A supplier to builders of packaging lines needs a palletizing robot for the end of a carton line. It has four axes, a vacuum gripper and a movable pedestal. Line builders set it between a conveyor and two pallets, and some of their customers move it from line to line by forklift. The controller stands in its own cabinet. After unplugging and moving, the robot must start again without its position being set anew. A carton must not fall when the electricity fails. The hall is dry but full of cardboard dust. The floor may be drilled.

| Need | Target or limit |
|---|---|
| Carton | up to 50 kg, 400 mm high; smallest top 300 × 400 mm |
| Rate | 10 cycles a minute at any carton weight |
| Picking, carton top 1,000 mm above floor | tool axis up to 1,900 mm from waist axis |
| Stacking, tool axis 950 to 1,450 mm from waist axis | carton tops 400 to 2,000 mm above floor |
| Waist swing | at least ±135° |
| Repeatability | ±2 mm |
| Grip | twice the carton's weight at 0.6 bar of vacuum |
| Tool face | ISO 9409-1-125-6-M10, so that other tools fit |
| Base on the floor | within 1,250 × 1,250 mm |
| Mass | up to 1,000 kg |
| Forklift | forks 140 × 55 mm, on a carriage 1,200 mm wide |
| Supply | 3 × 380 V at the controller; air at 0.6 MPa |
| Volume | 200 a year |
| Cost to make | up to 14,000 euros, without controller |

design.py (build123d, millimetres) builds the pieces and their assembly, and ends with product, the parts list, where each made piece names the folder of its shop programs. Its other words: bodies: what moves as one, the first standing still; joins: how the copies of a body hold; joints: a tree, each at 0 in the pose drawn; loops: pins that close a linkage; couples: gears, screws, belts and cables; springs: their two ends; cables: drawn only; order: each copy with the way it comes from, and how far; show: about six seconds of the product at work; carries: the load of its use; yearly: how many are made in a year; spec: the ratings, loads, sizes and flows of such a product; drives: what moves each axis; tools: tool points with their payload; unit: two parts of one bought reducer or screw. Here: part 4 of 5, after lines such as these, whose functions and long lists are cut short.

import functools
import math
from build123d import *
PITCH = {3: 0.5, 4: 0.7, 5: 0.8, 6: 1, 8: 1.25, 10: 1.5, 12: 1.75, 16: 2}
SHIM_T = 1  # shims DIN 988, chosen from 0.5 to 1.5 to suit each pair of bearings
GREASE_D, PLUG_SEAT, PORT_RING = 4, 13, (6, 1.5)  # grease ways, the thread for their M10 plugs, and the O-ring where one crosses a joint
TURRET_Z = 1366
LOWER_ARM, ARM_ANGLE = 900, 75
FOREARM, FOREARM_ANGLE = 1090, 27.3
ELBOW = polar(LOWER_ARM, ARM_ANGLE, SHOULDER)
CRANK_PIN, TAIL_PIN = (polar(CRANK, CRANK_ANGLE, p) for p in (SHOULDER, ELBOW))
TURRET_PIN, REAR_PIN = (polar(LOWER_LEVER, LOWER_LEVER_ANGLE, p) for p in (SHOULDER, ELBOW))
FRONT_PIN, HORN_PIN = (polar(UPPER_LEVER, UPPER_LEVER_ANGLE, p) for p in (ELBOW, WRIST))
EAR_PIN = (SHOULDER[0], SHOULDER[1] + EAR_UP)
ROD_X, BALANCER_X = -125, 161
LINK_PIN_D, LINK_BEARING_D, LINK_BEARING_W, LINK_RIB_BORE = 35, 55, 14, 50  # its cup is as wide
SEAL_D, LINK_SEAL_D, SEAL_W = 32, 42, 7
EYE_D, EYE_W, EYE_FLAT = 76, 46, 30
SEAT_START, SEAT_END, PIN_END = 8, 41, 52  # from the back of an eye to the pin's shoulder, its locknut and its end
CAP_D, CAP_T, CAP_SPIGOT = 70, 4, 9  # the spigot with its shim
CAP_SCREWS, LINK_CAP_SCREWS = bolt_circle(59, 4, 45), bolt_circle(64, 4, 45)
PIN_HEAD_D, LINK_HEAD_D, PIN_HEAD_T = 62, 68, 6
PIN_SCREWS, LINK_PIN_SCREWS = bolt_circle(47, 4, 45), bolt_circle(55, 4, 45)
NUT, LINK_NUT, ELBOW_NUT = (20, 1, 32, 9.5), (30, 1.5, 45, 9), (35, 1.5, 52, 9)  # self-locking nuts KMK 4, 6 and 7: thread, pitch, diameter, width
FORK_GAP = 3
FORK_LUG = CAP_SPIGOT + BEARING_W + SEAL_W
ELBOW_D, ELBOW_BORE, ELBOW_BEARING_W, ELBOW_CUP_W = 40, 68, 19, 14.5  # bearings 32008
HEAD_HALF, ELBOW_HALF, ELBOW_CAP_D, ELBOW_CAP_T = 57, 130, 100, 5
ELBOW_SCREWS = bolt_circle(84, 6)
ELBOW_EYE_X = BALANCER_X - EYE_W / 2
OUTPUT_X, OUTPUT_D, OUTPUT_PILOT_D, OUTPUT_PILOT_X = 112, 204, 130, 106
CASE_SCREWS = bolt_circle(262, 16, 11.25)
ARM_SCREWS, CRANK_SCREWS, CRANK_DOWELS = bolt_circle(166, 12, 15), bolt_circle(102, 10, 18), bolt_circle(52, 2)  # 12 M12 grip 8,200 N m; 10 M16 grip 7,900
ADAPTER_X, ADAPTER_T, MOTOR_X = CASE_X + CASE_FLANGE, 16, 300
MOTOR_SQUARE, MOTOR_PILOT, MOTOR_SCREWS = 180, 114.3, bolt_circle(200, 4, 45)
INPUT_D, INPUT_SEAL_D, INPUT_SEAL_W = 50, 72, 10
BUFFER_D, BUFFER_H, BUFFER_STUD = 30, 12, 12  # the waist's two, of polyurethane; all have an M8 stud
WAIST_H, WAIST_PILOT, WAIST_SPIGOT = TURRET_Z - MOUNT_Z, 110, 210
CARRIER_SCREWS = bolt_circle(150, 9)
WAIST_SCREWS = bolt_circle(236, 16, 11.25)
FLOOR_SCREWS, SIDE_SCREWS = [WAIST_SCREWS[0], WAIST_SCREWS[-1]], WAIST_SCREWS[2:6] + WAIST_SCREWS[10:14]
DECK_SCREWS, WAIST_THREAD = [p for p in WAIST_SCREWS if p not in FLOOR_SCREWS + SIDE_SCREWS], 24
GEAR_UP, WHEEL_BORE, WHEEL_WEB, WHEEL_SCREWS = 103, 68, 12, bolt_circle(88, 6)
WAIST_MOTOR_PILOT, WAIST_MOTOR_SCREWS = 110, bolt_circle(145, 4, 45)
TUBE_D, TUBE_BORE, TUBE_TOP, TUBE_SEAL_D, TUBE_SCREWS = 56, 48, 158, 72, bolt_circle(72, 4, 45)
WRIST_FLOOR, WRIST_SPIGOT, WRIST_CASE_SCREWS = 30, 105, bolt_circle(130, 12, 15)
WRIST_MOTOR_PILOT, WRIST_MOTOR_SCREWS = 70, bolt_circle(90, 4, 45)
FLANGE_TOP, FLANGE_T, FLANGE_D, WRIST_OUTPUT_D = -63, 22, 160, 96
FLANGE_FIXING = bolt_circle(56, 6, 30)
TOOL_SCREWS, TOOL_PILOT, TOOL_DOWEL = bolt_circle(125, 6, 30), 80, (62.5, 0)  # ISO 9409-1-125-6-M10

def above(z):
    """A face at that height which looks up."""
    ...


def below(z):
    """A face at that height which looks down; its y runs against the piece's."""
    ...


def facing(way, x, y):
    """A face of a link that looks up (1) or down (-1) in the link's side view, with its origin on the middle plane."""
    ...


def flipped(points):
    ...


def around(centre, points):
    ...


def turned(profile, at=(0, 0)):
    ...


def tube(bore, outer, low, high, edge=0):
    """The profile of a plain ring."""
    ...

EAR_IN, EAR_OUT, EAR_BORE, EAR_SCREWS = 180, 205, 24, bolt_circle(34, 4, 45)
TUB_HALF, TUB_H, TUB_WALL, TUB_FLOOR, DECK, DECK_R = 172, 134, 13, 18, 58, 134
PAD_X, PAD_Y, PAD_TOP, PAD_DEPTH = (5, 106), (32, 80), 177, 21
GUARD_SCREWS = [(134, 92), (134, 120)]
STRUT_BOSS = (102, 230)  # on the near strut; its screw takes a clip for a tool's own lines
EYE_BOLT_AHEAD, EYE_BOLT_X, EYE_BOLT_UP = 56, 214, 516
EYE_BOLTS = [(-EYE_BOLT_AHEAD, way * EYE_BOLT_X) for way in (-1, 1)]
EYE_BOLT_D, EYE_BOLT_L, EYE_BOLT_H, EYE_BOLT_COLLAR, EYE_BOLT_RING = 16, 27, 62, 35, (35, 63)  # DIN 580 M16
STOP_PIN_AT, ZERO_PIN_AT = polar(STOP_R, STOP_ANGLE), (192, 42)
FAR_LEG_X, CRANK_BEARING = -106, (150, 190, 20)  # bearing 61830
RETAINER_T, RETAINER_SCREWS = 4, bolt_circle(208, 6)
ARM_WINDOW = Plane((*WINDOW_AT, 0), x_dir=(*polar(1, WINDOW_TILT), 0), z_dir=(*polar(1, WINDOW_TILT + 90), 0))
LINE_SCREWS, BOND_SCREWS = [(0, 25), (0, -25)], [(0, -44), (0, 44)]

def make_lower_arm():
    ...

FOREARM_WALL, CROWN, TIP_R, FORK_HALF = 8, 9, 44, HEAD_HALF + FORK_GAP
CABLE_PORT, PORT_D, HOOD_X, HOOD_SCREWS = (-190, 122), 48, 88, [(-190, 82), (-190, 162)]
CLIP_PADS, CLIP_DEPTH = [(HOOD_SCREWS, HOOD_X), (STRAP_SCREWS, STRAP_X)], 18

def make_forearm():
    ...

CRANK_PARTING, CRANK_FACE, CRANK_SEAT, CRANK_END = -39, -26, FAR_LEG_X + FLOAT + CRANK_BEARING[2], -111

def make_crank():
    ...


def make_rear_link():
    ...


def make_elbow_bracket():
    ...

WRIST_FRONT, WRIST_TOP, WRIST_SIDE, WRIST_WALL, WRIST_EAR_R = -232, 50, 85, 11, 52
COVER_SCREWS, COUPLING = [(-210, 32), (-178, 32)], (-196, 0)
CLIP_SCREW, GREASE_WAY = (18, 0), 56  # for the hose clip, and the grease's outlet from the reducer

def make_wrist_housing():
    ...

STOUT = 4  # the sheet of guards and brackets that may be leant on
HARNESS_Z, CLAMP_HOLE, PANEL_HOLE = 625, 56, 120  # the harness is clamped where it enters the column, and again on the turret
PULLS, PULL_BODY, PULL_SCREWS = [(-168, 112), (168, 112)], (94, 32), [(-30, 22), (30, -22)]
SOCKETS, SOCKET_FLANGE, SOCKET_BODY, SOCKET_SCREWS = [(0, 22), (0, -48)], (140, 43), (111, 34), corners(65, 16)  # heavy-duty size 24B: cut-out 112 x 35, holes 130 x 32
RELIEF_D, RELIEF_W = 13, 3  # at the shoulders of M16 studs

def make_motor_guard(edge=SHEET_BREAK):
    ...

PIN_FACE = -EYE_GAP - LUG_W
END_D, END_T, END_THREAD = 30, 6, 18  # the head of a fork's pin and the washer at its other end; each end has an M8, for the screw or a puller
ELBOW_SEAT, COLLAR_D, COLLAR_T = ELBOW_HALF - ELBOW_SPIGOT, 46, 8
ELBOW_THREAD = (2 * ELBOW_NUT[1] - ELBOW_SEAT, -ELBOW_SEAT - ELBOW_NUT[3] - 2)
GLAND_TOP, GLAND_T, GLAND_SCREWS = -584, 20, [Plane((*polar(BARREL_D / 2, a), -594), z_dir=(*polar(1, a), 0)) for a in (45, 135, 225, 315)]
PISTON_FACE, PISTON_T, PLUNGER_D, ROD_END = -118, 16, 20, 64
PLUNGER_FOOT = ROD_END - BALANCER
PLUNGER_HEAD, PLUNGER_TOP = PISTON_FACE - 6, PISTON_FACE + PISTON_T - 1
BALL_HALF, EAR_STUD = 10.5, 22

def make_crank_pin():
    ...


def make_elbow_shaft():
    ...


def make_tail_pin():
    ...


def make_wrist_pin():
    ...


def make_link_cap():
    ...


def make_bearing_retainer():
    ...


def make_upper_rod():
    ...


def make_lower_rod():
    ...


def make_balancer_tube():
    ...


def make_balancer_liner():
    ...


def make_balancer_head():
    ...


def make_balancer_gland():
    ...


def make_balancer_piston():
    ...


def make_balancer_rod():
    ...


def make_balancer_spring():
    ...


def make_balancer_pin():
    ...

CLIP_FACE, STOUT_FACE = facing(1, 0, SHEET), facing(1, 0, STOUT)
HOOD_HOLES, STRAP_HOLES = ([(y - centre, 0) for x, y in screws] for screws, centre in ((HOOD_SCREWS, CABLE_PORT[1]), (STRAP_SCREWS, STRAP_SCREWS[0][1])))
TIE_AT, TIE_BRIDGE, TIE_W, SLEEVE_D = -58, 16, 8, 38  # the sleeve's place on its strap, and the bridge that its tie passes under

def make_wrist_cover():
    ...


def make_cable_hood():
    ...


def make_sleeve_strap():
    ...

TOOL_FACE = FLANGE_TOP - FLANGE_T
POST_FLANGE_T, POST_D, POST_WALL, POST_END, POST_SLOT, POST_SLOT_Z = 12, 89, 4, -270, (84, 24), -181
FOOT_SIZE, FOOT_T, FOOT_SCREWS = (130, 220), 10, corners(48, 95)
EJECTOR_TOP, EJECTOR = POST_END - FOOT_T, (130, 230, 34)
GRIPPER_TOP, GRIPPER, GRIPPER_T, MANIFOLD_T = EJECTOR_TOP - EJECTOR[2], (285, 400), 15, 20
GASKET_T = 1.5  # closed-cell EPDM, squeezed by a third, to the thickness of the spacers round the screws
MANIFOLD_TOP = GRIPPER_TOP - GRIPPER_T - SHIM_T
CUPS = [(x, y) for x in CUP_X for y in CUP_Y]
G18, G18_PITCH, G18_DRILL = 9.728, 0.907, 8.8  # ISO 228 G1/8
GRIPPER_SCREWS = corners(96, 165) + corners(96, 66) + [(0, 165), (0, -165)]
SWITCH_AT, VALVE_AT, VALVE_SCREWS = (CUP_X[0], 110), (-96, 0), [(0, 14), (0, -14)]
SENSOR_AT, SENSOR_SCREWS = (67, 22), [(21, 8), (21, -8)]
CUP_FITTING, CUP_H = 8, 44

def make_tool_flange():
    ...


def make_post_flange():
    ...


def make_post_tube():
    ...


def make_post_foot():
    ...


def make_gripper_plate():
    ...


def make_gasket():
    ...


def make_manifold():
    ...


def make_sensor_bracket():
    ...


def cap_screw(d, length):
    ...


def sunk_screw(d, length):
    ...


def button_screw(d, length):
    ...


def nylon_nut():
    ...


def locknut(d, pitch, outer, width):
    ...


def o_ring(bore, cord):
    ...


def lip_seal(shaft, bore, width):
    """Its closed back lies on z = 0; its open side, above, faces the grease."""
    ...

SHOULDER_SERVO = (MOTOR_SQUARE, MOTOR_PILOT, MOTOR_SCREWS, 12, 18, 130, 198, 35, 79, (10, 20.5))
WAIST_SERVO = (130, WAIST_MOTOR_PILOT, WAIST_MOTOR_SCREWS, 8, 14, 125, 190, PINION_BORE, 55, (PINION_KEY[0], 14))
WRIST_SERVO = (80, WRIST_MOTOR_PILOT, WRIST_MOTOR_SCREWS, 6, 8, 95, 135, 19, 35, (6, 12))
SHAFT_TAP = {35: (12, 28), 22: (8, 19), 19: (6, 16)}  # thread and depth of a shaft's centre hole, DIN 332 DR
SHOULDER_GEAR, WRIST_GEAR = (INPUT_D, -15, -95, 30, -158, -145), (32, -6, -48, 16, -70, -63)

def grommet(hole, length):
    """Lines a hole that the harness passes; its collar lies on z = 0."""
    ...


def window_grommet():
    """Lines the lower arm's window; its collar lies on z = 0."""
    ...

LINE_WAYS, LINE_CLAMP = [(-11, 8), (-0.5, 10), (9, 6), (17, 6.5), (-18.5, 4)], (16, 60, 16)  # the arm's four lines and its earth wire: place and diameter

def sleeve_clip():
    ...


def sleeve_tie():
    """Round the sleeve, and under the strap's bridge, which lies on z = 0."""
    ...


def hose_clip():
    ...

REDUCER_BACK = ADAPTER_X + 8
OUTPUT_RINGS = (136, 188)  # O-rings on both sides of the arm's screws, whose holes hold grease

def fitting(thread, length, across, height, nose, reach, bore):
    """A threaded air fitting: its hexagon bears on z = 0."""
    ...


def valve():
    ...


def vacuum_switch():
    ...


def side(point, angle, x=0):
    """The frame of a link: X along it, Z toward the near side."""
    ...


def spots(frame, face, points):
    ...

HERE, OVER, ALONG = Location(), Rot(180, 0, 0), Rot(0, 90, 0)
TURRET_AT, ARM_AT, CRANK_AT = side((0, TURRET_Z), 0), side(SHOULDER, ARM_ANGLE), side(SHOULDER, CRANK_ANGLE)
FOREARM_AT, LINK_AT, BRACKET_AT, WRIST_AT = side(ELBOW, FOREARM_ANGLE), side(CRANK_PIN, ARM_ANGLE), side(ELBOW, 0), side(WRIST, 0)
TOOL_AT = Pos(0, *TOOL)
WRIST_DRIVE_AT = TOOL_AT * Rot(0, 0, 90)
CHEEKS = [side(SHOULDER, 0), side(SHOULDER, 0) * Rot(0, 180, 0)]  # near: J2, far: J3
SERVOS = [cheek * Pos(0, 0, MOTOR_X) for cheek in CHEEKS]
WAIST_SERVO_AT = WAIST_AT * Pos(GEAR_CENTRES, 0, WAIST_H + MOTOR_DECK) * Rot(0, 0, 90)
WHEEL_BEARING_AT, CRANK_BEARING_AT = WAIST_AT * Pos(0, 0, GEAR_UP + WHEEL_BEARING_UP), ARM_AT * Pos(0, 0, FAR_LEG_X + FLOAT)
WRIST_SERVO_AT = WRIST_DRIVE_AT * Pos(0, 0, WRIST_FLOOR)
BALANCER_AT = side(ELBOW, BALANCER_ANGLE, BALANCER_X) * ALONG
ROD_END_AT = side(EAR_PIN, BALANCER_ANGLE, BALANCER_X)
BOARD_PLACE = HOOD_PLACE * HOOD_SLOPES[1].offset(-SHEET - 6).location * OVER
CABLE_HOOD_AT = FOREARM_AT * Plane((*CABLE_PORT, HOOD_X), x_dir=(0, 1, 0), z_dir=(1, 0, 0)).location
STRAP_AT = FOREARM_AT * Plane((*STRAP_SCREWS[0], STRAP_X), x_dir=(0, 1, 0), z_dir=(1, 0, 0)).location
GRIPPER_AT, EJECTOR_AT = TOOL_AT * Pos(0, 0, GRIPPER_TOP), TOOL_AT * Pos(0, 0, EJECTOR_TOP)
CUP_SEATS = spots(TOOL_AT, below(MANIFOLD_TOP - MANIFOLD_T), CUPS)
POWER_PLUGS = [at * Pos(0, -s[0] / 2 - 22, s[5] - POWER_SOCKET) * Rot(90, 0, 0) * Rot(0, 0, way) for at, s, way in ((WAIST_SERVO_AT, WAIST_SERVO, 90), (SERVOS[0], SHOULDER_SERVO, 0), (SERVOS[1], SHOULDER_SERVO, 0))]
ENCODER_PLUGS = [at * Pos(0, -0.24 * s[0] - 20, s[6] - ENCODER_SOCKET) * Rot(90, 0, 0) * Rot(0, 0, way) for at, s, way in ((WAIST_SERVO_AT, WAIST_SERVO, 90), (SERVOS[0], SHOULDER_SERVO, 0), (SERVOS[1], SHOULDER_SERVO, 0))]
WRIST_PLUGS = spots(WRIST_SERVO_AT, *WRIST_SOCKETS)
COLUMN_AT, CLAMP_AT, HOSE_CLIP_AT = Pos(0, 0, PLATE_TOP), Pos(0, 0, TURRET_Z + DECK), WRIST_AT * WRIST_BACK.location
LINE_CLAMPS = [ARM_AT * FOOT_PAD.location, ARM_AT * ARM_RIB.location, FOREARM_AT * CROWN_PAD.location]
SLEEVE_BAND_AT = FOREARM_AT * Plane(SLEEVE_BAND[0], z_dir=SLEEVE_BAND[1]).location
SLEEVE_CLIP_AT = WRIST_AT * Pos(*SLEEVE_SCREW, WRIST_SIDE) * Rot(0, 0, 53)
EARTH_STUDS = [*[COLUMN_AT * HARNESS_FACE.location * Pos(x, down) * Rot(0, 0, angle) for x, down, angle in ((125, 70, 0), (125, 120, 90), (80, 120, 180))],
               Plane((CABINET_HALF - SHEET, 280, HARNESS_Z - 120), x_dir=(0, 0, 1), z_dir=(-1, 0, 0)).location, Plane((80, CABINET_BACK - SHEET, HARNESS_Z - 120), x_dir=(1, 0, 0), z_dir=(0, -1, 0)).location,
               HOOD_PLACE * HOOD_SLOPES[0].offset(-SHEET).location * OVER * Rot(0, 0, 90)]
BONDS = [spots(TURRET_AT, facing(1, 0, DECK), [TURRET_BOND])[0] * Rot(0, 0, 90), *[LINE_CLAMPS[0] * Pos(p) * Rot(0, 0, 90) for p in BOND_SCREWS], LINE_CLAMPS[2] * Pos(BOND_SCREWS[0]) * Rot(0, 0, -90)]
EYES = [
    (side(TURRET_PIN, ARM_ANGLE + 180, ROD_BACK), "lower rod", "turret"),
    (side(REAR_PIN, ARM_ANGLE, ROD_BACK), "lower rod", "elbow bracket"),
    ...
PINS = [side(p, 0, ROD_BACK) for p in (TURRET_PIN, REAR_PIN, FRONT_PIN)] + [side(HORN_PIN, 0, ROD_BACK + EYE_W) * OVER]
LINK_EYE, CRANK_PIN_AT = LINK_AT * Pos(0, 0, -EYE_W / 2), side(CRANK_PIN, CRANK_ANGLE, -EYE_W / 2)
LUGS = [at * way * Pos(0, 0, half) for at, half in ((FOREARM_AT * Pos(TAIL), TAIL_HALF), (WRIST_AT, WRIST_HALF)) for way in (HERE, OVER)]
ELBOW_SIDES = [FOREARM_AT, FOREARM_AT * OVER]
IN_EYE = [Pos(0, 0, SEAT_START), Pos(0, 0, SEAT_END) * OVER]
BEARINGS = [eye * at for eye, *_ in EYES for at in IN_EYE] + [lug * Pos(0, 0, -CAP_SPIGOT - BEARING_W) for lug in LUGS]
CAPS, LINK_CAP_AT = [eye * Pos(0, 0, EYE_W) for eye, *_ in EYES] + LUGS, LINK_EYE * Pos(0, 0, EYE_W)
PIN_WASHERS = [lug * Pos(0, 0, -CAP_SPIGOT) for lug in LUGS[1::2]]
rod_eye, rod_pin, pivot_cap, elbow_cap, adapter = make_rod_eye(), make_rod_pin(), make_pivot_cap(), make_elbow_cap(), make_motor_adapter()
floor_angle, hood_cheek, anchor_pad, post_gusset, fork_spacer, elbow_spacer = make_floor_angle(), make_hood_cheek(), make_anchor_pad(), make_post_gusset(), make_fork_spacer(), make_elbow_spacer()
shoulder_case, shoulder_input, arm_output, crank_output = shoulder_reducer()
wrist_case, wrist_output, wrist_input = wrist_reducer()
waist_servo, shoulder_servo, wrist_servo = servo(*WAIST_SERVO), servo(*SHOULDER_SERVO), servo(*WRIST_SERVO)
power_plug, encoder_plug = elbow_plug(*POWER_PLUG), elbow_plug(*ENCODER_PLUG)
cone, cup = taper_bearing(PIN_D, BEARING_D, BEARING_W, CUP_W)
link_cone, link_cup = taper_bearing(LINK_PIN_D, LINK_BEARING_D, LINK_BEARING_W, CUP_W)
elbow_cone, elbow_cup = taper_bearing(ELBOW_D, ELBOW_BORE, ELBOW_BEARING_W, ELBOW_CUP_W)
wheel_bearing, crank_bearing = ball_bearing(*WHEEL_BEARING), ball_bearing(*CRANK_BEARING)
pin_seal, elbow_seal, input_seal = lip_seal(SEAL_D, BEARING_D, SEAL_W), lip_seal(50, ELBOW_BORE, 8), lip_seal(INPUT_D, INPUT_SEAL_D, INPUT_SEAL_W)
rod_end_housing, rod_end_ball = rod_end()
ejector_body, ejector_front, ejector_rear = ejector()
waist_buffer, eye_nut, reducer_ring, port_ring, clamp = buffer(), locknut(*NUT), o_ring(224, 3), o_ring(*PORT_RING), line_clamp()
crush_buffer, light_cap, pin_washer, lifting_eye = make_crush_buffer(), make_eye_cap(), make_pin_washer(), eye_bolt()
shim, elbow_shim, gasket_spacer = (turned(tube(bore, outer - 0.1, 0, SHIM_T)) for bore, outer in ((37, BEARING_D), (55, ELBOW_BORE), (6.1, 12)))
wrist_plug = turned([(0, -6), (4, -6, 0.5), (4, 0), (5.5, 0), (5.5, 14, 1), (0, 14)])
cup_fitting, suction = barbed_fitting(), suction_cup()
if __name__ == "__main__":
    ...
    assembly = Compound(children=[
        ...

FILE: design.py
        *[p * cap_screw(8, 25) for p in spots(WAIST_SERVO_AT, above(WAIST_SERVO[4]), WAIST_MOTOR_SCREWS)],  # Waist servo screw
        Pos(0, 0, TURRET_Z) * Rot(0, 0, 90) * make_motor_guard(),  # Motor guard-1
        *[p * button_screw(6, 12) for p in spots(TURRET_AT, above(TUB_HALF + STOUT), GUARD_SCREWS) + spots(TURRET_AT, below(-TUB_HALF - STOUT), flipped(GUARD_SCREWS))],  # Guard screw
        TURRET_AT * Pos(*STRUT_BOSS, PAD_TOP) * cap_screw(8, 16),  # Strut screw-1
        *[p * lifting_eye for p in spots(TURRET_AT, facing(1, 0, EYE_BOLT_UP), EYE_BOLTS)],  # Eye bolt
        # Shoulder
        *[cheek * shoulder_case for cheek in CHEEKS],  # Shoulder case
        ARM_AT * arm_output,  # Shoulder output-1
        CRANK_AT * OVER * crank_output,  # Crank output-1
        ARM_AT * Pos(0, 0, OUTPUT_X + 0.6) * o_ring(OUTPUT_RINGS[0], 2),  # Hub O-ring-1
        ARM_AT * Pos(0, 0, OUTPUT_X + 0.6) * o_ring(OUTPUT_RINGS[1], 2),  # Arm O-ring-1
        *[at * shoulder_input for at in SERVOS],  # Shoulder input
        *[at * below(SHOULDER_GEAR[-1]).location * cap_screw(12, 90) for at in SERVOS],  # Shoulder draw screw
        *[cheek * Pos(0, 0, REDUCER_BACK - 0.9) * reducer_ring for cheek in CHEEKS],  # Shoulder O-ring
        *[p * cap_screw(12, 100) for p in spots(ARM_AT, above(ADAPTER_X - 12), ARM_SCREWS)],  # Arm screw
        *[p * cap_screw(16, 45) for p in spots(CRANK_AT, above(CRANK_SEAT), CRANK_SCREWS)],  # Crank screw
        *[cheek * adapter for cheek in CHEEKS],  # Motor adapter
        *[cheek * Pos(0, 0, REDUCER_BACK + INPUT_SEAL_W) * OVER * input_seal for cheek in CHEEKS],  # Input seal
        *[p * cap_screw(10, 55) for cheek in CHEEKS for p in spots(cheek, above(ADAPTER_X + ADAPTER_T), CASE_SCREWS)],  # Case screw
        *[at * shoulder_servo[0] for at in SERVOS],  # Shoulder stator
        *[at * shoulder_servo[1] for at in SERVOS],  # Shoulder rotor
        *[at * shoulder_servo[2] for at in SERVOS],  # Shoulder brake
        *[at * shoulder_servo[3] for at in SERVOS],  # Shoulder encoder
        *[p * cap_screw(12, 40) for at in SERVOS for p in spots(at, above(SHOULDER_SERVO[4]), MOTOR_SCREWS)],  # Shoulder servo screw
        *[at * power_plug for at in POWER_PLUGS],  # Power plug
        *[at * encoder_plug for at in ENCODER_PLUGS],  # Encoder plug

        # Arms and links
        ARM_AT * make_lower_arm(),  # Lower arm-1
        CRANK_AT * make_crank(),  # Crank-1
        CRANK_BEARING_AT * crank_bearing[0],  # Crank bearing inner-1
        CRANK_BEARING_AT * crank_bearing[1],  # Crank bearing outer-1
        ARM_AT * below(FAR_LEG_X).location * make_bearing_retainer(),  # Bearing retainer-1
        *[p * sunk_screw(5, 12) for p in spots(ARM_AT, below(FAR_LEG_X - RETAINER_T), RETAINER_SCREWS)],  # Retainer screw
        LINK_AT * make_rear_link(),  # Rear link-1
        CRANK_PIN_AT * make_crank_pin(),  # Crank pin-1
        *[LINK_EYE * at * link_cone for at in IN_EYE],  # Link cone
        *[LINK_EYE * at * link_cup for at in IN_EYE],  # Link cup
        LINK_EYE * lip_seal(LINK_SEAL_D, LINK_BEARING_D, SEAL_W),  # Link seal-1
        LINK_EYE * Pos(0, 0, SEAT_END) * locknut(*LINK_NUT),  # Link nut-1
        LINK_CAP_AT * make_link_cap(),  # Link cap-1
        FOREARM_AT * make_forearm(),  # Forearm-1
        BRACKET_AT * make_elbow_bracket(),  # Elbow bracket-1
        side(ELBOW, ARM_ANGLE) * make_elbow_shaft(),  # Elbow shaft-1
        ELBOW_SIDES[1] * Pos(0, 0, ELBOW_SEAT) * locknut(*ELBOW_NUT),  # Elbow nut-1
        *[at * elbow_spacer for at in ELBOW_SIDES],  # Elbow spacer
        *[at * Pos(0, 0, FORK_HALF + 4) * elbow_seal for at in ELBOW_SIDES],  # Elbow seal
        *[at * Pos(0, 0, ELBOW_SEAT - ELBOW_BEARING_W) * elbow_cone for at in ELBOW_SIDES],  # Elbow cone
        *[at * Pos(0, 0, ELBOW_SEAT - ELBOW_BEARING_W) * elbow_cup for at in ELBOW_SIDES],  # Elbow cup
        *[at * Pos(0, 0, ELBOW_SEAT) * elbow_shim for at in ELBOW_SIDES],  # Elbow shim
        *[at * Pos(0, 0, ELBOW_HALF) * elbow_cap for at in ELBOW_SIDES],  # Elbow cap
        *[p * sunk_screw(5, 16) for at in ELBOW_SIDES for p in spots(at, above(ELBOW_HALF + ELBOW_CAP_T), ELBOW_SCREWS)],  # Elbow cap screw
        side(TURRET_PIN, ARM_ANGLE, ROD_X) * ALONG * Pos(0, 0, EYE_FLAT) * make_lower_rod(),  # Lower rod-1
        side(HORN_PIN, FOREARM_ANGLE, ROD_X) * ALONG * Pos(0, 0, EYE_FLAT) * make_upper_rod(),  # Upper rod-1
        *[eye * rod_eye for eye, *_ in EYES[:4]],  # Rod eye
        EYES[4][0] * rod_eye,  # Balancer eye-1
        *[at * rod_pin for at in PINS],  # Rod pin
        *[p * sunk_screw(5, 16) for at, screws in [*[(at, PIN_SCREWS) for at in PINS], (CRANK_PIN_AT, LINK_PIN_SCREWS)] for p in spots(at, below(PIN_FACE - PIN_HEAD_T), screws)],  # Pin screw
        *[at * cone for at in BEARINGS],  # Bearing cone
        *[at * cup for at in BEARINGS],  # Bearing cup
        *[lug * Pos(0, 0, -CAP_SPIGOT) * shim for lug in LUGS],  # Shim
        *[at * pin_seal for at in [eye for eye, *_ in EYES] + [way * Pos(0, 0, ELBOW_HALF + ELBOW_CAP_T) * OVER for way in ELBOW_SIDES]],  # Eye seal
        *[eye * Pos(0, 0, SEAT_END) * eye_nut for eye, *_ in EYES],  # Locknut
        *[at * light_cap for at in CAPS[:len(EYES)]],  # Eye cap
        *[at * pivot_cap for at in LUGS[:2]],  # Pivot cap
        *[at * pivot_cap for at in LUGS[2:]],  # Wrist cap
        *[p * sunk_screw(4, 12) for at, screws in [*[(at, CAP_SCREWS) for at in CAPS], (LINK_CAP_AT, LINK_CAP_SCREWS)] for p in spots(at, above(CAP_T), screws)],  # Cap screw
        *[lug * Pos(0, 0, -FORK_LUG) * pin_seal for lug in LUGS],  # Fork seal
        *[lug * Pos(0, 0, -FORK_LUG - FORK_GAP) * fork_spacer for lug in LUGS],  # Fork spacer
        side(TAIL_PIN, 0) * make_tail_pin(),  # Tail pin-1
        WRIST_AT * make_wrist_pin(),  # Wrist pin-1
        *[at * pin_washer for at in PIN_WASHERS],  # Pin washer
        *[at * Pos(0, 0, END_T) * sunk_screw(8, 20) for at in PIN_WASHERS],  # Washer screw
        *[at * clamp for at in LINE_CLAMPS],  # Line clamp
        *[p * cap_screw(5, 25) for at in LINE_CLAMPS for p in spots(at, above(LINE_CLAMP[2]), LINE_SCREWS)],  # Line clamp screw
        ARM_AT * ARM_WINDOW.location * window_grommet(),  # Window grommet-1
        FOREARM_AT * Pos(*CABLE_PORT, HOOD_X - CLIP_DEPTH) * OVER * grommet(PORT_D, CLIP_DEPTH - 1),  # Port grommet-1
        CABLE_HOOD_AT * make_cable_hood(),  # Cable hood-1
        STRAP_AT * make_sleeve_strap(),  # Sleeve strap-1
        STRAP_AT * STOUT_FACE.offset(12 - STOUT).location * Pos(TIE_AT, 0) * sleeve_tie(),  # Sleeve tie-1
        SLEEVE_BAND_AT * turned(tube(SLEEVE_D, SLEEVE_D + 3, -10, 10)),  # Sleeve band-1
        SLEEVE_CLIP_AT * sleeve_clip(),  # Sleeve clip-1
        *[p * button_screw(5, 12) for p in spots(CABLE_HOOD_AT, CLIP_FACE, HOOD_HOLES) + spots(STRAP_AT, STOUT_FACE, STRAP_HOLES) + spots(WRIST_AT, above(WRIST_SIDE + STOUT), COVER_SCREWS) + spots(HOSE_CLIP_AT, above(1.5), [CLIP_SCREW]) + [SLEEVE_CLIP_AT * Pos(0, 0, 1.5)]],  # Clip screw
        # Balancer
        BALANCER_AT * make_balancer_tube(),  # Balancer tube-1
        BALANCER_AT * make_balancer_liner(),  # Balancer liner-1
        BALANCER_AT * make_balancer_head(),  # Balancer head-1
        BALANCER_AT * make_balancer_gland(),  # Balancer gland-1
        BALANCER_AT * turned(tube(PLUNGER_D + 0.06, 26, GLAND_TOP - GLAND_T, GLAND_TOP + 5, 0.5)),  # Gland bush-1
        *[BALANCER_AT * face.location * sunk_screw(5, 16) for face in GLAND_SCREWS],  # Gland screw
        BALANCER_AT * make_balancer_piston(),  # Balancer piston-1
        BALANCER_AT * make_balancer_rod(),  # Balancer rod-1
        BALANCER_AT * Pos(0, 0, GLAND_TOP) * make_balancer_spring(),  # Balancer spring-1
        ROD_END_AT * rod_end_housing,  # Rod end-1
        ROD_END_AT * rod_end_ball,  # Rod end ball-1
        side(EAR_PIN, 0) * make_balancer_pin(),  # Balancer pin-1
        *[p * sunk_screw(4, 12) for p in spots(side(EAR_PIN, 0), above(EAR_OUT + 5), EAR_SCREWS)],  # Ear screw
        side(EAR_PIN, 0, BALANCER_X - BALL_HALF) * OVER * nylon_nut(),  # Balancer nut-1
        # Wrist
        WRIST_AT * make_wrist_housing(),  # Wrist housing-1
        WRIST_AT * Rot(0, 90, 0) * make_wrist_cover(),  # Wrist cover-1
        WRIST_AT * Pos(*COUPLING, WRIST_SIDE + STOUT) * fitting(12, 15, 22, 7, 18, 14, 7),  # Spare coupling-1
        HOSE_CLIP_AT * hose_clip(),  # Hose clip-1
        WRIST_DRIVE_AT * wrist_case,  # Wrist case-1
        TOOL_AT * wrist_output,  # Wrist output-1
        WRIST_SERVO_AT * wrist_input,  # Wrist input-1
        WRIST_SERVO_AT * below(WRIST_GEAR[-1]).location * cap_screw(6, 40),  # Wrist draw screw-1
        WRIST_DRIVE_AT * Pos(0, 0, -0.6) * o_ring(112, 2),  # Wrist O-ring-1
        *[p * cap_screw(6, 25) for p in spots(WRIST_DRIVE_AT, below(-15), WRIST_CASE_SCREWS)],  # Wrist case screw
        WRIST_SERVO_AT * wrist_servo[0],  # Wrist stator-1
        WRIST_SERVO_AT * wrist_servo[1],  # Wrist rotor-1
        WRIST_SERVO_AT * wrist_servo[2],  # Wrist brake-1
        WRIST_SERVO_AT * wrist_servo[3],  # Wrist encoder-1
        *[at * wrist_plug for at in WRIST_PLUGS],  # Wrist plug
        *[p * cap_screw(6, 20) for p in spots(WRIST_SERVO_AT, above(WRIST_SERVO[4]), WRIST_MOTOR_SCREWS)],  # Wrist servo screw
        TOOL_AT * make_tool_flange(),  # Tool flange-1
        *[p * cap_screw(8, 20) for p in spots(TOOL_AT, below(TOOL_FACE + 13), FLANGE_FIXING)],  # Flange screw
        TOOL_AT * Pos(*TOOL_DOWEL, TOOL_FACE - 9) * turned([(0, 0), (5, 0, 1), (5, 24, 1), (0, 24)]),  # Tool dowel-1
        # Gripper
        TOOL_AT * make_post_flange(),  # Post flange-1
        TOOL_AT * make_post_tube(),  # Post tube-1
        *[TOOL_AT * Rot(0, 0, 45 + 90 * k) * Pos(POST_D / 2, 3, POST_END) * Rot(90, 0, 0) * post_gusset for k in range(4)],  # Post gusset
        EJECTOR_AT * make_post_foot(),  # Post foot-1
        *[p * sunk_screw(10, 40) for p in spots(TOOL_AT, below(TOOL_FACE - POST_FLANGE_T), TOOL_SCREWS)],  # Tool screw
        EJECTOR_AT * ejector_body,  # Ejector-1
        EJECTOR_AT * ejector_front,  # Ejector inlet cap-1
        EJECTOR_AT * ejector_rear,  # Ejector outlet cap-1
        EJECTOR_AT * Pos(0, -EJECTOR[1] / 2 - 10, -EJECTOR[2] / 2) * Rot(90, 0, 0) * fitting(G18, 8, 17, 8, 15, 14, 6),  # Ejector fitting-1
        GRIPPER_AT * Pos(0, 0, 0.6) * o_ring(28, 2),  # Ejector O-ring-1
        *[p * cap_screw(8, 55) for p in spots(TOOL_AT, above(POST_END), FOOT_SCREWS)],  # Foot screw
        GRIPPER_AT * make_gripper_plate(),  # Gripper plate-1
        GRIPPER_AT * Pos(0, 0, (GASKET_T - SHIM_T) / 2 - GRIPPER_T) * make_gasket(),  # Gasket-1
        *[p * gasket_spacer for p in spots(TOOL_AT, above(MANIFOLD_TOP), GRIPPER_SCREWS)],  # Gasket spacer
        TOOL_AT * Pos(0, 0, MANIFOLD_TOP) * make_manifold(),  # Manifold-1
        *[p * sunk_screw(6, 30) for p in spots(GRIPPER_AT, above(0), GRIPPER_SCREWS)],  # Gripper screw
        *[at * cup_fitting for at in CUP_SEATS],  # Cup fitting
        *[at * Pos(0, 0, CUP_FITTING) * suction for at in CUP_SEATS],  # Suction cup
        GRIPPER_AT * Pos(VALVE_AT) * valve(),  # Valve-1
        *[p * cap_screw(4, 40) for p in spots(GRIPPER_AT, above(28), around(VALVE_AT, VALVE_SCREWS))],  # Valve screw
        GRIPPER_AT * Pos(SWITCH_AT) * vacuum_switch(),  # Vacuum switch-1
        GRIPPER_AT * Pos(SENSOR_AT) * Rot(90, 0, 0) * make_sensor_bracket(),  # Sensor bracket-1
        *[p * button_screw(5, 12) for p in spots(GRIPPER_AT, above(STOUT), around(SENSOR_AT, SENSOR_SCREWS))],  # Bracket screw
    ])


# ======== The product ========

WHITE, BLACK, BLACKENED, STEEL, ALUMINIUM = "#e2e4e7 paint", "#17171a paint", "blackened steel", "steel", "aluminium"
S235, S355, DC01, C45, CRMO, A356, AL6061 = "mild steel S235", "structural steel S355", "steel DC01", "steel C45", "alloy steel 42CrMo4", "aluminium A356", "aluminium 6061-T6"


def made(material, finish, *names, **more):
    return {name: {"folder": name.lower().replace(" ", "_"), "material": material, "finish": finish, **more} for name in names}


def bought(name, material, finish, grams, **more):
    return {"bought": name, "material": material, "finish": finish, "grams": grams, **more}


def standard(name, finish, *names):
    return {piece: {"bought": name, "finish": finish} for piece in names}


def thread(male, d, start, end, pitch=None):
    return {"male": male, "d": d, "pitch": pitch or PITCH[d], "from": list(start), "to": list(end)}


def tapped(points, d, start, end, pitch=None):
    return [thread(False, d, (*p, start), (*p, end), pitch) for p in points]


def stud(d, start, end, pitch=None):
    return [thread(True, d, (0, 0, start), (0, 0, end), pitch)]


def servo_parts(joint, name, grams):
    looks = (("stator", "aluminium", BLACK), ("rotor", "steel", STEEL), ("brake", "steel", BLACKENED), ("encoder", "PBT-GF30", "black plastic"))
    return {f"{joint} {part}": bought(name, material, finish, weight) for (part, material, finish), weight in zip(looks, grams)}


def each(name, first=1, last=None):
    return [f"{name}-{k}" for k in range(first, (last or first) + 1)]


def group_of(name, size, number):
    """The copies in one of the sets of a piece, counted from 1."""
    return each(name, size * (number - 1) + 1, size * number)


def one(*names):
    return [f"{name}-1" for name in names]


WAIST_REDUCER, SHOULDER_REDUCER, WRIST_REDUCER = "hollow cycloidal reducer 120C, 36.75:1, 1176 N m, tilting moment 3920 N m", "cycloidal reducer 160E, 129:1, 1568 N m", "cycloidal reducer 20E, 81:1, 167 N m"
EJECTOR_NAME, ROD_END_NAME = "multistage vacuum ejector 720 l/min, 0.6 MPa", "rod end bearing SI16"
INLET_THREAD = tapped([(0, 0)], 10, OUTPUT_PILOT_X, OUTPUT_PILOT_X + PLUG_SEAT)
PIECES = {
    **made(S235, WHITE, "Floor plate", "Foot pad", "Anchor pad", "Column", "Column flange", "Column gusset", "Pocket plate", "Pocket tube", "Pocket gusset", "Floor angle", "Post flange", "Post tube", "Post gusset", "Post foot"),
    **made(DC01, WHITE, "Cabinet", "Cabinet top", "Panel frame", "Front panel", "Hatch", "Rear panel", "Connector hood", "Hood cheek", "Cable hood"),
    **made(S235, WHITE, "Motor guard", "Harness bracket", "Wrist cover", "Sleeve strap"),
    **made("stainless steel 304", "stainless steel", "Sensor bracket"),
    **made(S235, BLACKENED, "Mounting plate", "Bearing retainer", "Stop block"),
    **made(S235, "zinc steel", "Zero block"),
    **made("cast iron", WHITE, "Turret"),
    **made("ductile iron", WHITE, "Rear link", "Elbow bracket"),
    **made("ductile iron", BLACK, "Crank"),
    **made(A356, WHITE, "Lower arm", "Wrist housing"),  # all A356 castings are heat-treated to T6 before they are machined
    **made(A356, BLACK, "Forearm"),
    **made(A356, ALUMINIUM, "Motor adapter"),
    **made(S355, BLACK, "Upper rod", "Lower rod", "Rod eye"),
    "Balancer eye": {"folder": "rod_eye", "material": S355, "finish": WHITE},
    **made(S355, WHITE, "Balancer tube", "Balancer head"),
    **made(CRMO, STEEL, "Waist wheel", "Waist pinion", "Elbow shaft", "Tail pin", "Wrist pin"),
    **made(CRMO, BLACKENED, "Rod pin", "Crank pin", "Balancer pin"),
    **made(C45, BLACKENED, "Stop pin", "Zero pin", "Balancer gland"),
    **made(C45, STEEL, "Fork spacer", "Elbow spacer", "Pin washer"),
    **made(C45, "chrome", "Balancer rod"),
    **made(C45, "nickel", "Tool flange"),
    **made("cast iron", "cast iron", "Balancer piston"),
    **made("spring steel", "spring steel", "Balancer spring"),
    **made("acetal (POM)", "white plastic", "Balancer liner"),
    **made(AL6061, BLACK, "Pivot cap", "Eye cap", "Link cap", "Elbow cap"),
    "Wrist cap": {"folder": "pivot_cap", "material": AL6061, "finish": WHITE},
    **made(AL6061, ALUMINIUM, "Cable tube", "Gripper plate", "Manifold"),
    **made("aluminium 1050-H14", ALUMINIUM, "Crush buffer", "Stout crush buffer", "Slim crush buffer", threads=stud(8, -RELIEF_W, -BUFFER_STUD)),
    **made("foam", "black rubber", "Gasket"),
    **made("FR4", "green plastic", "Battery board"),
    **servo_parts("Waist", "AC servo motor 380 V 1.8 kW 11.5 N m, with 24 V brake and absolute encoder", (6700, 2600, 850, 150)),
    **servo_parts("Shoulder", "AC servo motor 380 V 2.9 kW 18.6 N m, with 24 V brake and absolute encoder", (9900, 5200, 1700, 200)),
    **servo_parts("Wrist", "AC servo motor 220 V 750 W 2.39 N m, with 24 V brake and absolute encoder", (1850, 700, 300, 15)),
    "Waist case": bought(WAIST_REDUCER, "steel", "#9a8b7a steel", 8000, threads=tapped(WAIST_SCREWS, 10, WAIST_H, WAIST_H - WAIST_THREAD)),
    "Waist carrier": bought(WAIST_REDUCER, "steel", BLACKENED, 10500, threads=tapped(CARRIER_SCREWS, 12, 0, 25) + tapped(TUBE_SCREWS, 5, -6, 8)),
    "Waist input": bought(WAIST_REDUCER, "steel", STEEL, 1500, threads=tapped(WHEEL_SCREWS, 6, GEAR_UP, GEAR_UP - 14)),
    "Shoulder case": bought(SHOULDER_REDUCER, "steel", STEEL, 9500),
    "Shoulder output": bought(SHOULDER_REDUCER, "steel", STEEL, 16900, threads=INLET_THREAD),
    "Crank output": bought(SHOULDER_REDUCER, "steel", STEEL, 16900, threads=tapped(CRANK_SCREWS, 16, OUTPUT_PILOT_X, OUTPUT_PILOT_X + 28) + INLET_THREAD),
    "Shoulder input": bought(SHOULDER_REDUCER, "steel", STEEL, 1000),
    "Wrist case": bought(WRIST_REDUCER, "steel", "#9a8b7a steel", 1800),
    "Wrist output": bought(WRIST_REDUCER, "steel", BLACKENED, 2900, threads=tapped(FLANGE_FIXING, 8, FLANGE_TOP - 2, FLANGE_TOP + 16)),
    "Wrist input": bought(WRIST_REDUCER, "steel", STEEL, 220),
    "Bearing cone": bought("tapered roller bearing 32005", "steel", STEEL, 70),
    "Bearing cup": bought("tapered roller bearing 32005", "steel", STEEL, 45),
    "Link cone": bought("tapered roller bearing 32907", "steel", STEEL, 75),
    "Link cup": bought("tapered roller bearing 32907", "steel", STEEL, 45),
    "Elbow cone": bought("tapered roller bearing 32008", "steel", STEEL, 175),
    "Elbow cup": bought("tapered roller bearing 32008", "steel", STEEL, 100),
    "Crank bearing inner": bought("ball bearing 61830-2RS", "steel", STEEL, 550),
    "Crank bearing outer": bought("ball bearing 61830-2RS", "steel", STEEL, 600),
    "Wheel bearing inner": bought("ball bearing 61814-2RS", "steel", STEEL, 65),
    "Wheel bearing outer": bought("ball bearing 61814-2RS", "steel", STEEL, 75),
    "Rod end": bought(ROD_END_NAME, "steel", "zinc steel", 190, threads=[thread(False, 16, (ROD_END, 0, 0), (ROD_END - 28, 0, 0))]),
    "Rod end ball": bought(ROD_END_NAME, "steel", STEEL, 50),
    "Gland bush": bought("sintered bronze bush 20 x 26 x 25", "bronze", "bronze", 38),
    **{name: bought(f"locknut KMK {d // 5} with its own locking insert, M{d} x {pitch}", "steel", STEEL, grams, threads=tapped([(0, 0)], d, 0, width, pitch))
       for name, (d, pitch, _, width), grams in (("Locknut", NUT, 30), ("Link nut", LINK_NUT, 55), ("Elbow nut", ELBOW_NUT, 75))},
    **{name: bought(f"shaft seal {size} NBR", "rubber NBR", "black rubber", grams) for name, size, grams in (("Eye seal", "32 x 47 x 7", 9), ("Fork seal", "32 x 47 x 7", 9), ("Link seal", "42 x 55 x 7", 10), ("Elbow seal", "50 x 68 x 8", 18), ("Input seal", "50 x 72 x 10", 28), ("Tube seal", "56 x 72 x 8", 16))},
    **{f"{joint} O-ring": {"bought": f"ORING {size}", "material": "rubber NBR"} for joint, size in (("Waist", "215x2.5"), ("Tube", "58x2"), ("Shoulder", "224x3"), ("Hub", "136x2"), ("Arm", "188x2"), ("Wrist", "112x2"), ("Ejector", "28x2"), ("Port", "6x1.5"))},
    **{name: bought(f"shim DIN 988 {size} x {SHIM_T}", "steel", STEEL, grams) for name, size, grams in (("Shim", "37 x 47", 5), ("Elbow shim", "55 x 68", 10), ("Gasket spacer", "6 x 12", 0.66))},
    **{name: bought(f"cable grommet for a hole of {hole}", "rubber NBR", "black rubber", grams) for name, hole, grams in (("Grommet", TUBE_BORE, 7), ("Panel grommet", PANEL_HOLE, 15), ("Port grommet", PORT_D, 9))},
    "Window grommet": bought("oval cable grommet 116 x 64", "rubber NBR", "grey rubber", 16),
    "Line clamp": bought("split clamp for five lines", "PA6", "black plastic", 14),
    "Sleeve clip": bought("stand-off P-clip 38", "steel", "zinc steel", 28),
    "Sleeve band": bought("hook-and-loop cable tie 20 x 200", "PA6", "black plastic", 4),
    "Sleeve tie": bought("cable tie 8 x 200", "PA6", "black plastic", 2),
    **{name: bought(f"slit cable clamping grommet, ten ways, for a hole of {CLAMP_HOLE}", "rubber NBR", "black rubber", 45) for name in ("Harness clamp", "Column clamp")},
    "Hose clip": bought("twin clip for 10 and 6", "PA6", "black plastic", 4),
    "Earth stud": bought("earth weld stud M6 x 10 with a collar of 18", "steel", "zinc steel", 6.2, threads=stud(6, 2, 12)),  # capped while the paint goes on
    "Earth lug": bought("ring lug M6 for 2.5 mm2 earth wire", "copper", "tin", 3),
    "Earth washer": bought("toothed lock washer DIN 6798 A 6.4", "steel", "zinc steel", 0.35),
    "Wrist plug": bought("latching servo plug, keyed", "PBT-GF30", "black plastic", 6),
    "Buffer": bought(f"polyurethane buffer {BUFFER_D} x {BUFFER_H} with M8 stud", "TPU", "black rubber", 20, threads=stud(8, 0, -BUFFER_STUD)),
    "Eye bolt": bought(f"lifting eye bolt DIN 580 M{EYE_BOLT_D}", "steel", WHITE, 280, threads=stud(EYE_BOLT_D, 0, -EYE_BOLT_L)),
    "Pull": bought("recessed pull 112 x 56", "zinc", "chrome", 90, threads=tapped(PULL_SCREWS, 4, 0, 4.6)),
    "Power socket": bought("heavy-duty socket size 24B with earth, four clip-in modules of 3 poles 500 V 40 A and 4 poles 10 A, keyed", "aluminium", "grey paint", 360, threads=tapped(SOCKET_SCREWS, 4, 0, 4.6)),
    "Signal socket": bought("heavy-duty socket size 24B, six clip-in modules of 12 poles 50 V 10 A, keyed", "aluminium", "grey paint", 340, threads=tapped(SOCKET_SCREWS, 4, 0, 4.6)),
    "Power plug": bought("angled circular plug, 6 poles and earth, 500 V 35 A, keyed", "aluminium", "#2f3326 paint", 150),
    "Encoder plug": bought("angled circular plug, 7 poles, keyed", "aluminium", "#2f3326 paint", 70),
    "Air inlet": bought("bulkhead push-in coupling for 10 mm hose", "brass", "nickel", 45, threads=stud(16, 0, -18)),
    "Spare coupling": bought("quick coupling M12", "brass", "nickel", 45, threads=stud(12, 0, -15)),  # self-closing, for other tools
    "Ejector": bought(EJECTOR_NAME, "aluminium", ALUMINIUM, 1400),
    "Ejector inlet cap": bought(EJECTOR_NAME, "aluminium", "#d3201b paint", 100, threads=[thread(False, G18, (0, -EJECTOR[1] / 2 - 10, -EJECTOR[2] / 2), (0, -EJECTOR[1] / 2, -EJECTOR[2] / 2), G18_PITCH)]),
    "Ejector outlet cap": bought(EJECTOR_NAME, "aluminium", "#d3201b paint", 100),
    "Ejector fitting": bought("push-in fitting G1/8 for 8 mm hose", "brass", "white plastic", 15, threads=stud(G18, 0, -8, G18_PITCH)),
    "Cup fitting": bought("barbed cup fitting G1/8 with self-closing valve", "aluminium", ALUMINIUM, 6, threads=stud(G18, 0, -7, G18_PITCH)),
    "Suction cup": bought("bellows suction cup 40, silicone", "silicone", "#d3201b rubber", 12),
    "Valve": bought("3/2 solenoid valve 24 V 3 W, normally open, with push-in ports", "aluminium", ALUMINIUM, 130),  # the vacuum stays on when the power fails
    "Vacuum switch": bought("vacuum switch 24 V, G1/8", "PBT-GF30", "black plastic", 30, threads=stud(G18, 0, -8, G18_PITCH)),
    # Cap screws are of class 12.9. Every thread is set with locking compound, plugs and pipe threads with sealant, and the servos' flanges with liquid gasket; none is drawn
    **standard("ISO4762 M16x45", "zinc steel", "Crank screw"),
    **standard("ISO4762 M12x50", "zinc steel", "Pocket screw"),
    **standard("ISO4762 M12x50", BLACKENED, "Block screw"),
    **standard("ISO4762 M12x35", "zinc steel", "Mounting screw", "Carrier screw"),
    **standard("ISO4762 M12x40", "zinc steel", "Shoulder servo screw"),
    **standard("ISO4762 M12x100", BLACKENED, "Arm screw"),
    **standard("ISO4762 M12x90", BLACKENED, "Shoulder draw screw"),
    **standard("ISO4762 M10x75", BLACKENED, "Turret screw"),
    **standard("ISO4762 M10x55", "zinc steel", "Case screw"),
    **standard("ISO4762 M10x35", BLACKENED, "Stop screw"),
    **standard("ISO4762 M8x55", "zinc steel", "Foot screw"),
    **standard("ISO4762 M8x25", BLACKENED, "Waist servo screw"),
    **standard("ISO4762 M8x20", BLACKENED, "Angle screw", "Flange screw"),
    **standard("ISO4762 M8x16", "zinc steel", "Strut screw"),
    **standard("ISO4762 M6x40", BLACKENED, "Wrist draw screw"),
    **standard("ISO4762 M6x25", BLACKENED, "Wrist case screw"),
    **standard("ISO4762 M6x20", BLACKENED, "Wheel screw", "Wrist servo screw"),
    **standard("ISO4762 M6x12", "zinc steel", "Earth screw"),
    **standard("ISO4762 M5x40", "zinc steel", "Zero block screw"),
    **standard("ISO4762 M5x25", "zinc steel", "Line clamp screw"),
    **standard("ISO4762 M5x16", BLACKENED, "Tube screw"),
    **standard("ISO4762 M4x40", "zinc steel", "Valve screw"),
    **standard("ISO10642 M10x40", BLACKENED, "Tool screw"),
    **standard("ISO10642 M10x30", "zinc steel", "Turret floor screw"),
    **standard("ISO10642 M10x80", BLACKENED, "Turret side screw"),
    **standard("ISO10642 M8x20", BLACKENED, "Washer screw"),
    **standard("ISO10642 M6x30", "zinc steel", "Gripper screw"),
    **standard("ISO10642 M5x16", BLACKENED, "Elbow cap screw", "Pin screw"),
    **standard("ISO10642 M5x16", "zinc steel", "Gland screw"),
    **standard("ISO10642 M5x12", BLACKENED, "Retainer screw"),
    **standard("ISO10642 M4x12", BLACKENED, "Cap screw", "Ear screw"),
    **standard("ISO7380 M6x12", "zinc steel", "Guard screw", "Harness screw"),

    **standard("ISO7380 M5x12", "zinc steel", "Clip screw", "Bracket screw"),
    **standard("ISO7380 M5x10", "zinc steel", "Panel screw"),
    **standard("ISO7380 M4x6", "zinc steel", "Pull screw", "Socket screw"),
    **standard("ISO7380 M3x6", "zinc steel", "Board screw"),
    **standard("ISO4026 M10x10", "zinc steel", "Grease plug"),
    **standard("ISO4026 M6x8", BLACKENED, "Pinion screw"),
    **standard("ISO7040 M16", "zinc steel", "Balancer nut"),
    **standard("ISO4032 M6", "zinc steel", "Earth nut"),
    **standard("ISO4035 M16", "zinc steel", "Air inlet nut"),
    **standard("ISO2338 10x24", STEEL, "Tool dowel"),
    **standard("ISO2338 12x30", STEEL, "Dowel"),
    **standard("CLINCH M5", "zinc steel", "Clinch nut"),
    **standard("STANDOFF M3x8", "zinc steel", "Standoff"),
}
for piece, (*_, shaft, reach, _) in (("Shoulder rotor", SHOULDER_SERVO), ("Wrist rotor", WRIST_SERVO)):
    PIECES[piece]["threads"] = tapped([(0, 0)], SHAFT_TAP[shaft][0], -reach, SHAFT_TAP[shaft][1] - reach)
for piece, (d, pitch, *_) in (("Rod pin", NUT), ("Crank pin", LINK_NUT)):
    PIECES[piece]["threads"] = stud(d, SEAT_END - 2 * pitch, PIN_END, pitch)
PIECES["Elbow shaft"]["threads"] = stud(ELBOW_NUT[0], *ELBOW_THREAD, ELBOW_NUT[1]) + [t for way in (1, -1) for t in stud(NUT[0], way * (ELBOW_EYE_X + SEAT_END - 2 * NUT[1]), way * (ELBOW_EYE_X + PIN_END), NUT[1])]
PIECES["Zero pin"]["threads"] = stud(16, RELIEF_W, 22)
PIECES["Turret"]["threads"] = [thread(False, 16, (ZERO_PIN_AT[0], 0, ZERO_PIN_AT[1]), (ZERO_PIN_AT[0], 26, ZERO_PIN_AT[1]))]
PIECES["Balancer rod"]["threads"] = stud(16, PLUNGER_FOOT - RELIEF_W, PLUNGER_FOOT - 24) + stud(16, PLUNGER_HEAD + RELIEF_W, PLUNGER_TOP)
PIECES["Balancer piston"]["threads"] = tapped([(0, 0)], 16, PISTON_FACE - 6, PISTON_FACE + PISTON_T)
PIECES["Balancer pin"]["threads"] = stud(16, BALANCER_X - BALL_HALF - EAR_STUD, BALANCER_X - BALL_HALF + 1)

EYE_COPIES = each("Rod eye", 1, 4) + one("Balancer eye", "Elbow bracket")
LUG_CAPS = each("Pivot cap", 1, 2) + each("Wrist cap", 1, 2)
LUG_COPIES = [("Forearm-1", "forearm", "rear link")] * 2 + [("Wrist housing-1", "wrist", "forearm")] * 2


def bond(k):
    """The lug, washer and screw of one end of an earth wire on the arm."""
    return [f"Earth lug-{len(EARTH_STUDS) + k}", f"Earth washer-{len(EARTH_STUDS) + k}", f"Earth screw-{k}"]


BODIES = {
    "pedestal": [],
    "turret": one("Turret", "Wheel bearing outer", "Waist case", "Waist O-ring", "Tube seal", "Waist stator", "Waist brake", "Waist encoder", "Motor guard", "Rod pin", "Balancer pin", "Balancer nut", "Rod end ball")
    + one("Stop pin", "Stop screw", "Zero pin", "Harness bracket", "Harness clamp", "Stout crush buffer", "Strut screw") + each("Harness screw", 1, 4) + each("Crush buffer", 1, 3) + bond(1)
    + [c for name in ("Shoulder case", "Shoulder O-ring", "Motor adapter", "Input seal", "Shoulder stator", "Shoulder brake", "Shoulder encoder", "Eye bolt", "Turret floor screw") for c in each(name, 1, 2)]
    + each("Turret screw", 1, len(DECK_SCREWS)) + each("Turret side screw", 1, len(SIDE_SCREWS)) + each("Grease plug", 1, 5) + each("Waist servo screw", 1, 4) + each("Guard screw", 1, 4) + each("Case screw", 1, 32) + each("Shoulder servo screw", 1, 8)
    + each("Power plug", 1, 3) + each("Encoder plug", 1, 3) + each("Ear screw", 1, 4) + each("Pin screw", 1, 4),
    "waist input": one("Waist input", "Waist wheel", "Wheel bearing inner") + each("Wheel screw", 1, 6),
    "J1 rotor": one("Waist rotor", "Waist pinion", "Pinion screw"),
    "J2 rotor": one("Shoulder rotor", "Shoulder input", "Shoulder draw screw"),
    "J3 rotor": ["Shoulder rotor-2", "Shoulder input-2", "Shoulder draw screw-2"],
    "lower arm": one("Lower arm", "Shoulder output", "Hub O-ring", "Arm O-ring", "Crank bearing outer", "Bearing retainer", "Elbow shaft", "Elbow nut", "Window grommet") + each("Arm screw", 1, len(ARM_SCREWS)) + each("Retainer screw", 1, 6) + each("Elbow spacer", 1, 2) + each("Elbow cone", 1, 2)
    + ["Crush buffer-4", "Slim crush buffer-1", "Grease plug-9"] + each("Line clamp", 1, 2) + each("Line clamp screw", 1, 4) + bond(2) + bond(3),
    "crank": one("Crank", "Crank output", "Crank bearing inner", "Crank pin", "Link nut") + ["Grease plug-10"] + each("Link cone", 1, 2) + each("Crank screw", 1, len(CRANK_SCREWS)) + each("Dowel", 5, 6) + each("Pin screw", 17, 20),
    "rear link": one("Rear link", "Tail pin", "Pin washer", "Washer screw", "Link seal", "Link cap") + each("Link cup", 1, 2) + group_of("Cap screw", 4, len(CAPS) + 1),
    "forearm": one("Forearm", "Wrist pin", "Cable hood", "Sleeve strap", "Sleeve tie", "Sleeve band", "Port grommet") + each("Elbow seal", 1, 2) + each("Elbow cup", 1, 2) + each("Elbow shim", 1, 2) + each("Elbow cap", 1, 2) + each("Eye seal", 7, 8) + each("Elbow cap screw", 1, 12) + each("Clip screw", 1, 4)
    + ["Pin washer-2", "Washer screw-2", "Line clamp-3"] + each("Line clamp screw", 5, 6) + bond(4),
    "elbow bracket": one("Elbow bracket") + each("Rod pin", 2, 3) + each("Pin screw", 5, 12),
    "lower rod": one("Lower rod") + each("Rod eye", 1, 2),
    "upper rod": one("Upper rod") + each("Rod eye", 3, 4),
    "balancer": one("Balancer eye", "Balancer head", "Balancer tube", "Balancer liner", "Balancer gland", "Gland bush", "Balancer spring") + each("Gland screw", 1, 4),
    "plunger": one("Balancer rod", "Balancer piston", "Rod end"),
    "wrist": one("Wrist housing", "Wrist cover", "Spare coupling", "Wrist case", "Wrist O-ring", "Wrist stator", "Wrist brake", "Wrist encoder", "Hose clip", "Sleeve clip") + ["Rod pin-4", "Grease plug-6"] + each("Wrist plug", 1, 2)
    + each("Pin screw", 13, 16) + each("Clip screw", 5, 8) + each("Wrist case screw", 1, 12) + each("Wrist servo screw", 1, 4),
    "J4 rotor": one("Wrist rotor", "Wrist input", "Wrist draw screw"),
    "gripper": one("Wrist output", "Tool flange", "Tool dowel", "Post flange", "Post tube", "Post foot", "Ejector", "Ejector inlet cap", "Ejector outlet cap", "Ejector fitting", "Ejector O-ring", "Gripper plate", "Gasket", "Manifold", "Valve", "Vacuum switch", "Sensor bracket")
    + ["Grease plug-8", "Port O-ring-2"] + each("Flange screw", 1, 6) + each("Post gusset", 1, 4) + each("Tool screw", 1, 6) + each("Foot screw", 1, 4) + each("Gripper screw", 1, 10) + each("Gasket spacer", 1, 10) + each("Cup fitting", 1, len(CUPS)) + each("Suction cup", 1, len(CUPS)) + each("Valve screw", 1, 2) + each("Bracket screw", 1, 2),
}
CLINCHED = ["Panel frame-1"] * 4 + ["Cabinet-1"] * 4 + ["Rear panel-1"] * 12
WELDS = [  # MAG fillet welds; the cabinet's frame is spot welded, the earth studs are stud welded
    ("Column-1", one("Floor plate", "Column flange") + each("Column gusset", 1, 4) + each("Earth stud", 1, 3)), ("Floor plate-1", each("Column gusset", 1, 4) + each("Anchor pad", 1, 4)),
    *[(f"Pocket tube-{k}", [f"Pocket plate-{k}", f"Pocket gusset-{k}"]) for k in range(1, 5)], *[(f"Pocket gusset-{k}", [f"Pocket plate-{k}"]) for k in range(1, 5)],
    ("Cabinet-1", one("Cabinet top", "Panel frame") + each("Floor angle", 1, 2) + ["Earth stud-4"]), ("Rear panel-1", ["Earth stud-5"]), ("Connector hood-1", each("Hood cheek", 1, 2) + ["Earth stud-6"]),
    ("Lower rod-1", each("Rod eye", 1, 2)), ("Upper rod-1", each("Rod eye", 3, 4)), ("Balancer head-1", one("Balancer eye", "Balancer tube")),
    ("Post tube-1", one("Post flange", "Post foot") + each("Post gusset", 1, 4)), ("Post foot-1", each("Post gusset", 1, 4)),
]
PRESSED = [  # seals, bush and dowels have their interference as sold
    ("Grommet-1", "Cable tube-1"), ("Column clamp-1", "Column-1"), ("Panel grommet-1", "Rear panel-1"), ("Harness clamp-1", "Harness bracket-1"), ("Window grommet-1", "Lower arm-1"), ("Port grommet-1", "Forearm-1"),
    *zip(each("Clinch nut", 1, 20), CLINCHED), *[(c, "Connector hood-1") for c in each("Standoff", 1, 4)],
    ("Tube seal-1", "Turret-1"), ("Gland bush-1", "Balancer gland-1"), ("Tool dowel-1", "Tool flange-1"), *zip(each("Dowel", 1, 6), ["Column flange-1"] * 2 + ["Mounting plate-1"] * 2 + ["Crank output-1"] * 2),
    ("Link seal-1", "Rear link-1"), ("Crank bearing inner-1", "Crank-1"), ("Wheel bearing inner-1", "Waist wheel-1"),
    *[pair for name in ("Power plug", "Encoder plug") for pair in zip(each(name, 1, 3), ["Waist stator-1", *each("Shoulder stator", 1, 2)])],  # pushed on, and locked by their coupling rings
    *[(plug, "Wrist stator-1") for plug in each("Wrist plug", 1, 2)],  # pushed in, and latched
    *[pair for k in (1, 2) for pair in ((f"Input seal-{k}", f"Motor adapter-{k}"), (f"Elbow seal-{k}", "Forearm-1"), (f"Eye seal-{k + 6}", f"Elbow cap-{k}"))],
]
for k, (_, eye_body, pin_body) in enumerate(EYES, 1):
    BODIES[eye_body] += group_of("Bearing cup", 2, k) + [f"Eye seal-{k}", f"Eye cap-{k}"] + group_of("Cap screw", 4, k)
    BODIES[pin_body] += group_of("Bearing cone", 2, k) + [f"Locknut-{k}"]
    PRESSED += [(f"Eye seal-{k}", EYE_COPIES[k - 1])]
for k, (lug, lug_body, pin_body) in enumerate(LUG_COPIES, 1):
    BODIES[lug_body] += [f"Bearing cup-{k + 12}", f"Shim-{k}", f"Fork seal-{k}", LUG_CAPS[k - 1]] + group_of("Cap screw", 4, k + 6)
    BODIES[pin_body] += [f"Bearing cone-{k + 12}", f"Fork spacer-{k}"]
    PRESSED += [(f"Fork seal-{k}", lug)]

# ---- Order of assembly
UP, DOWN, NEAR, FAR, AHEAD, BEHIND = (0, 0, 1), (0, 0, -1), (1, 0, 0), (-1, 0, 0), (0, -1, 0), (0, 1, 0)


def way(frame, x=0, y=0, z=1):
    return tuple(round(v, 6) for v in (frame * Pos(x, y, z)).position - frame.position)


def back(direction):
    return tuple(-v for v in direction)


def put(copies, direction=None, travel=0, **more):
    return {"put": [copies] if isinstance(copies, str) else copies, **({"from": direction, "travel": travel} if direction else {}), **more}


def aside(name, steps, direction=None, travel=0, **more):
    """A group that is built on the bench, and then put in."""
    return [{"group": name, "steps": steps}, put("@" + name, direction, travel, **more)]


def bearing(number, name="Bearing"):
    return [f"{name} cup-{number}", f"{name} cone-{number}"]


def load_eye(k):
    outward = way(EYES[k - 1][0])
    return [put(bearing(2 * k - 1), back(outward), 30), put(f"Eye seal-{k}", back(outward), 15), put(bearing(2 * k), outward, 30)]


def close_eye(k):
    outward = way(EYES[k - 1][0])
    return [put(f"Locknut-{k}", outward, 15), put(f"Eye cap-{k}", outward, 15), put(group_of("Cap screw", 4, k), outward, 22)]


def pin_in(k):
    return [put(f"Rod pin-{k}", back(way(PINS[k - 1])), 100), put(group_of("Pin screw", 4, k), back(way(PINS[k - 1])), 20)]


def close_fork(pin, k, travel):
    """The pin slides in from the near side, with its bearing and spacer on it."""
    near, far = 2 * k - 1, 2 * k
    return [put(f"Fork seal-{near}", NEAR, 40), *aside(pin.lower(), [put(f"{pin}-1"), put(bearing(near + 12), FAR, travel), put(f"Fork spacer-{near}", FAR, travel)], NEAR, travel),
            put(f"Fork spacer-{far}", FAR, 40), put(f"Fork seal-{far}", FAR, 40), put(bearing(far + 12), FAR, 30), put(f"Pin washer-{k}", FAR, 15), put(f"Washer screw-{k}", FAR, 25),
            *[step for lug, outward in ((near, NEAR), (far, FAR)) for step in (put(f"Shim-{lug}", outward, 15), put(LUG_CAPS[lug - 1], outward, 15), put(group_of("Cap screw", 4, lug + 6), outward, 16))]]


def screwed_in(name, frames, *numbers):
    return [put(f"{name}-{k}", way(frames[k - 1]), BUFFER_STUD + 4) for k in numbers]


def clamp_in(k, travel):
    return [put(f"Line clamp-{k}", way(LINE_CLAMPS[k - 1]), travel), put(group_of("Line clamp screw", 2, k), way(LINE_CLAMPS[k - 1]), travel + 20)]


def bond_on(k, travel):
    return [put(copy, way(BONDS[k - 1]), travel) for copy in bond(k)]


def earth_on(k, **how):
    return [put(f"{name}-{k}", **how) for name in ("Earth lug", "Earth washer", "Earth nut")]


def motor(joint, k=1):
    return [f"{joint} {part}-{k}" for part in ("stator", "rotor", "brake", "encoder")]


def geared_motor(joint, k, outward, travel):
    steps = [put(motor(joint, k)), put(f"{joint} input-{k}", back(outward), 80), put(f"{joint} draw screw-{k}", back(outward), 110)]
    return aside(f"{joint} servo {k}".lower(), steps, outward, travel)


def shoulder_drive(k):
    outward = way(CHEEKS[k - 1])
    return [
        put(f"Shoulder O-ring-{k}", outward, 40),
        *aside(f"adapter {k}", [put(f"Motor adapter-{k}"), put(f"Input seal-{k}", back(outward), 25), put(each("Grease plug", 2 * k, 2 * k + 1), outward, 15)], outward, 100),
        put(group_of("Case screw", 16, k), outward, 60), *geared_motor("Shoulder", k, outward, 170), put(group_of("Shoulder servo screw", 4, k), outward, 45),
        put([f"Power plug-{k + 1}", f"Encoder plug-{k + 1}"], DOWN, 20),
    ]


def close_elbow(k):
    outward = way(ELBOW_SIDES[k - 1])
    return [put(f"Elbow shim-{k}", outward, 80), *aside(f"elbow cap {k}", [put(f"Elbow cap-{k}"), put(f"Eye seal-{k + 6}", outward, 12)], outward, 80), put(group_of("Elbow cap screw", 6, k), outward, 20)]


def rod(name, direction, k):
    return [put(f"{name}-1"), put(f"Rod eye-{k}", back(direction), 20), put(f"Rod eye-{k + 1}", direction, 20), *load_eye(k), *load_eye(k + 1)]


ALONG_ARM, ALONG_FOREARM, ALONG_BALANCER = way(ARM_AT, 1, 0, 0), way(FOREARM_AT, 1, 0, 0), way(BALANCER_AT)
UNDER_FOREARM = way(FOREARM_AT, 0, -1, 0)
OUT_OF_TUB = [[0, 0, 170], [0, 360, 0]]
OFF_BOARD, OFF_STUD = ([[20 * v for v in way(at)], [0, -90, 0]] for at in (BOARD_PLACE, EARTH_STUDS[5]))  # the ways out of the hood
ORDER = [
    put(each("Foot pad", 1, 4)),
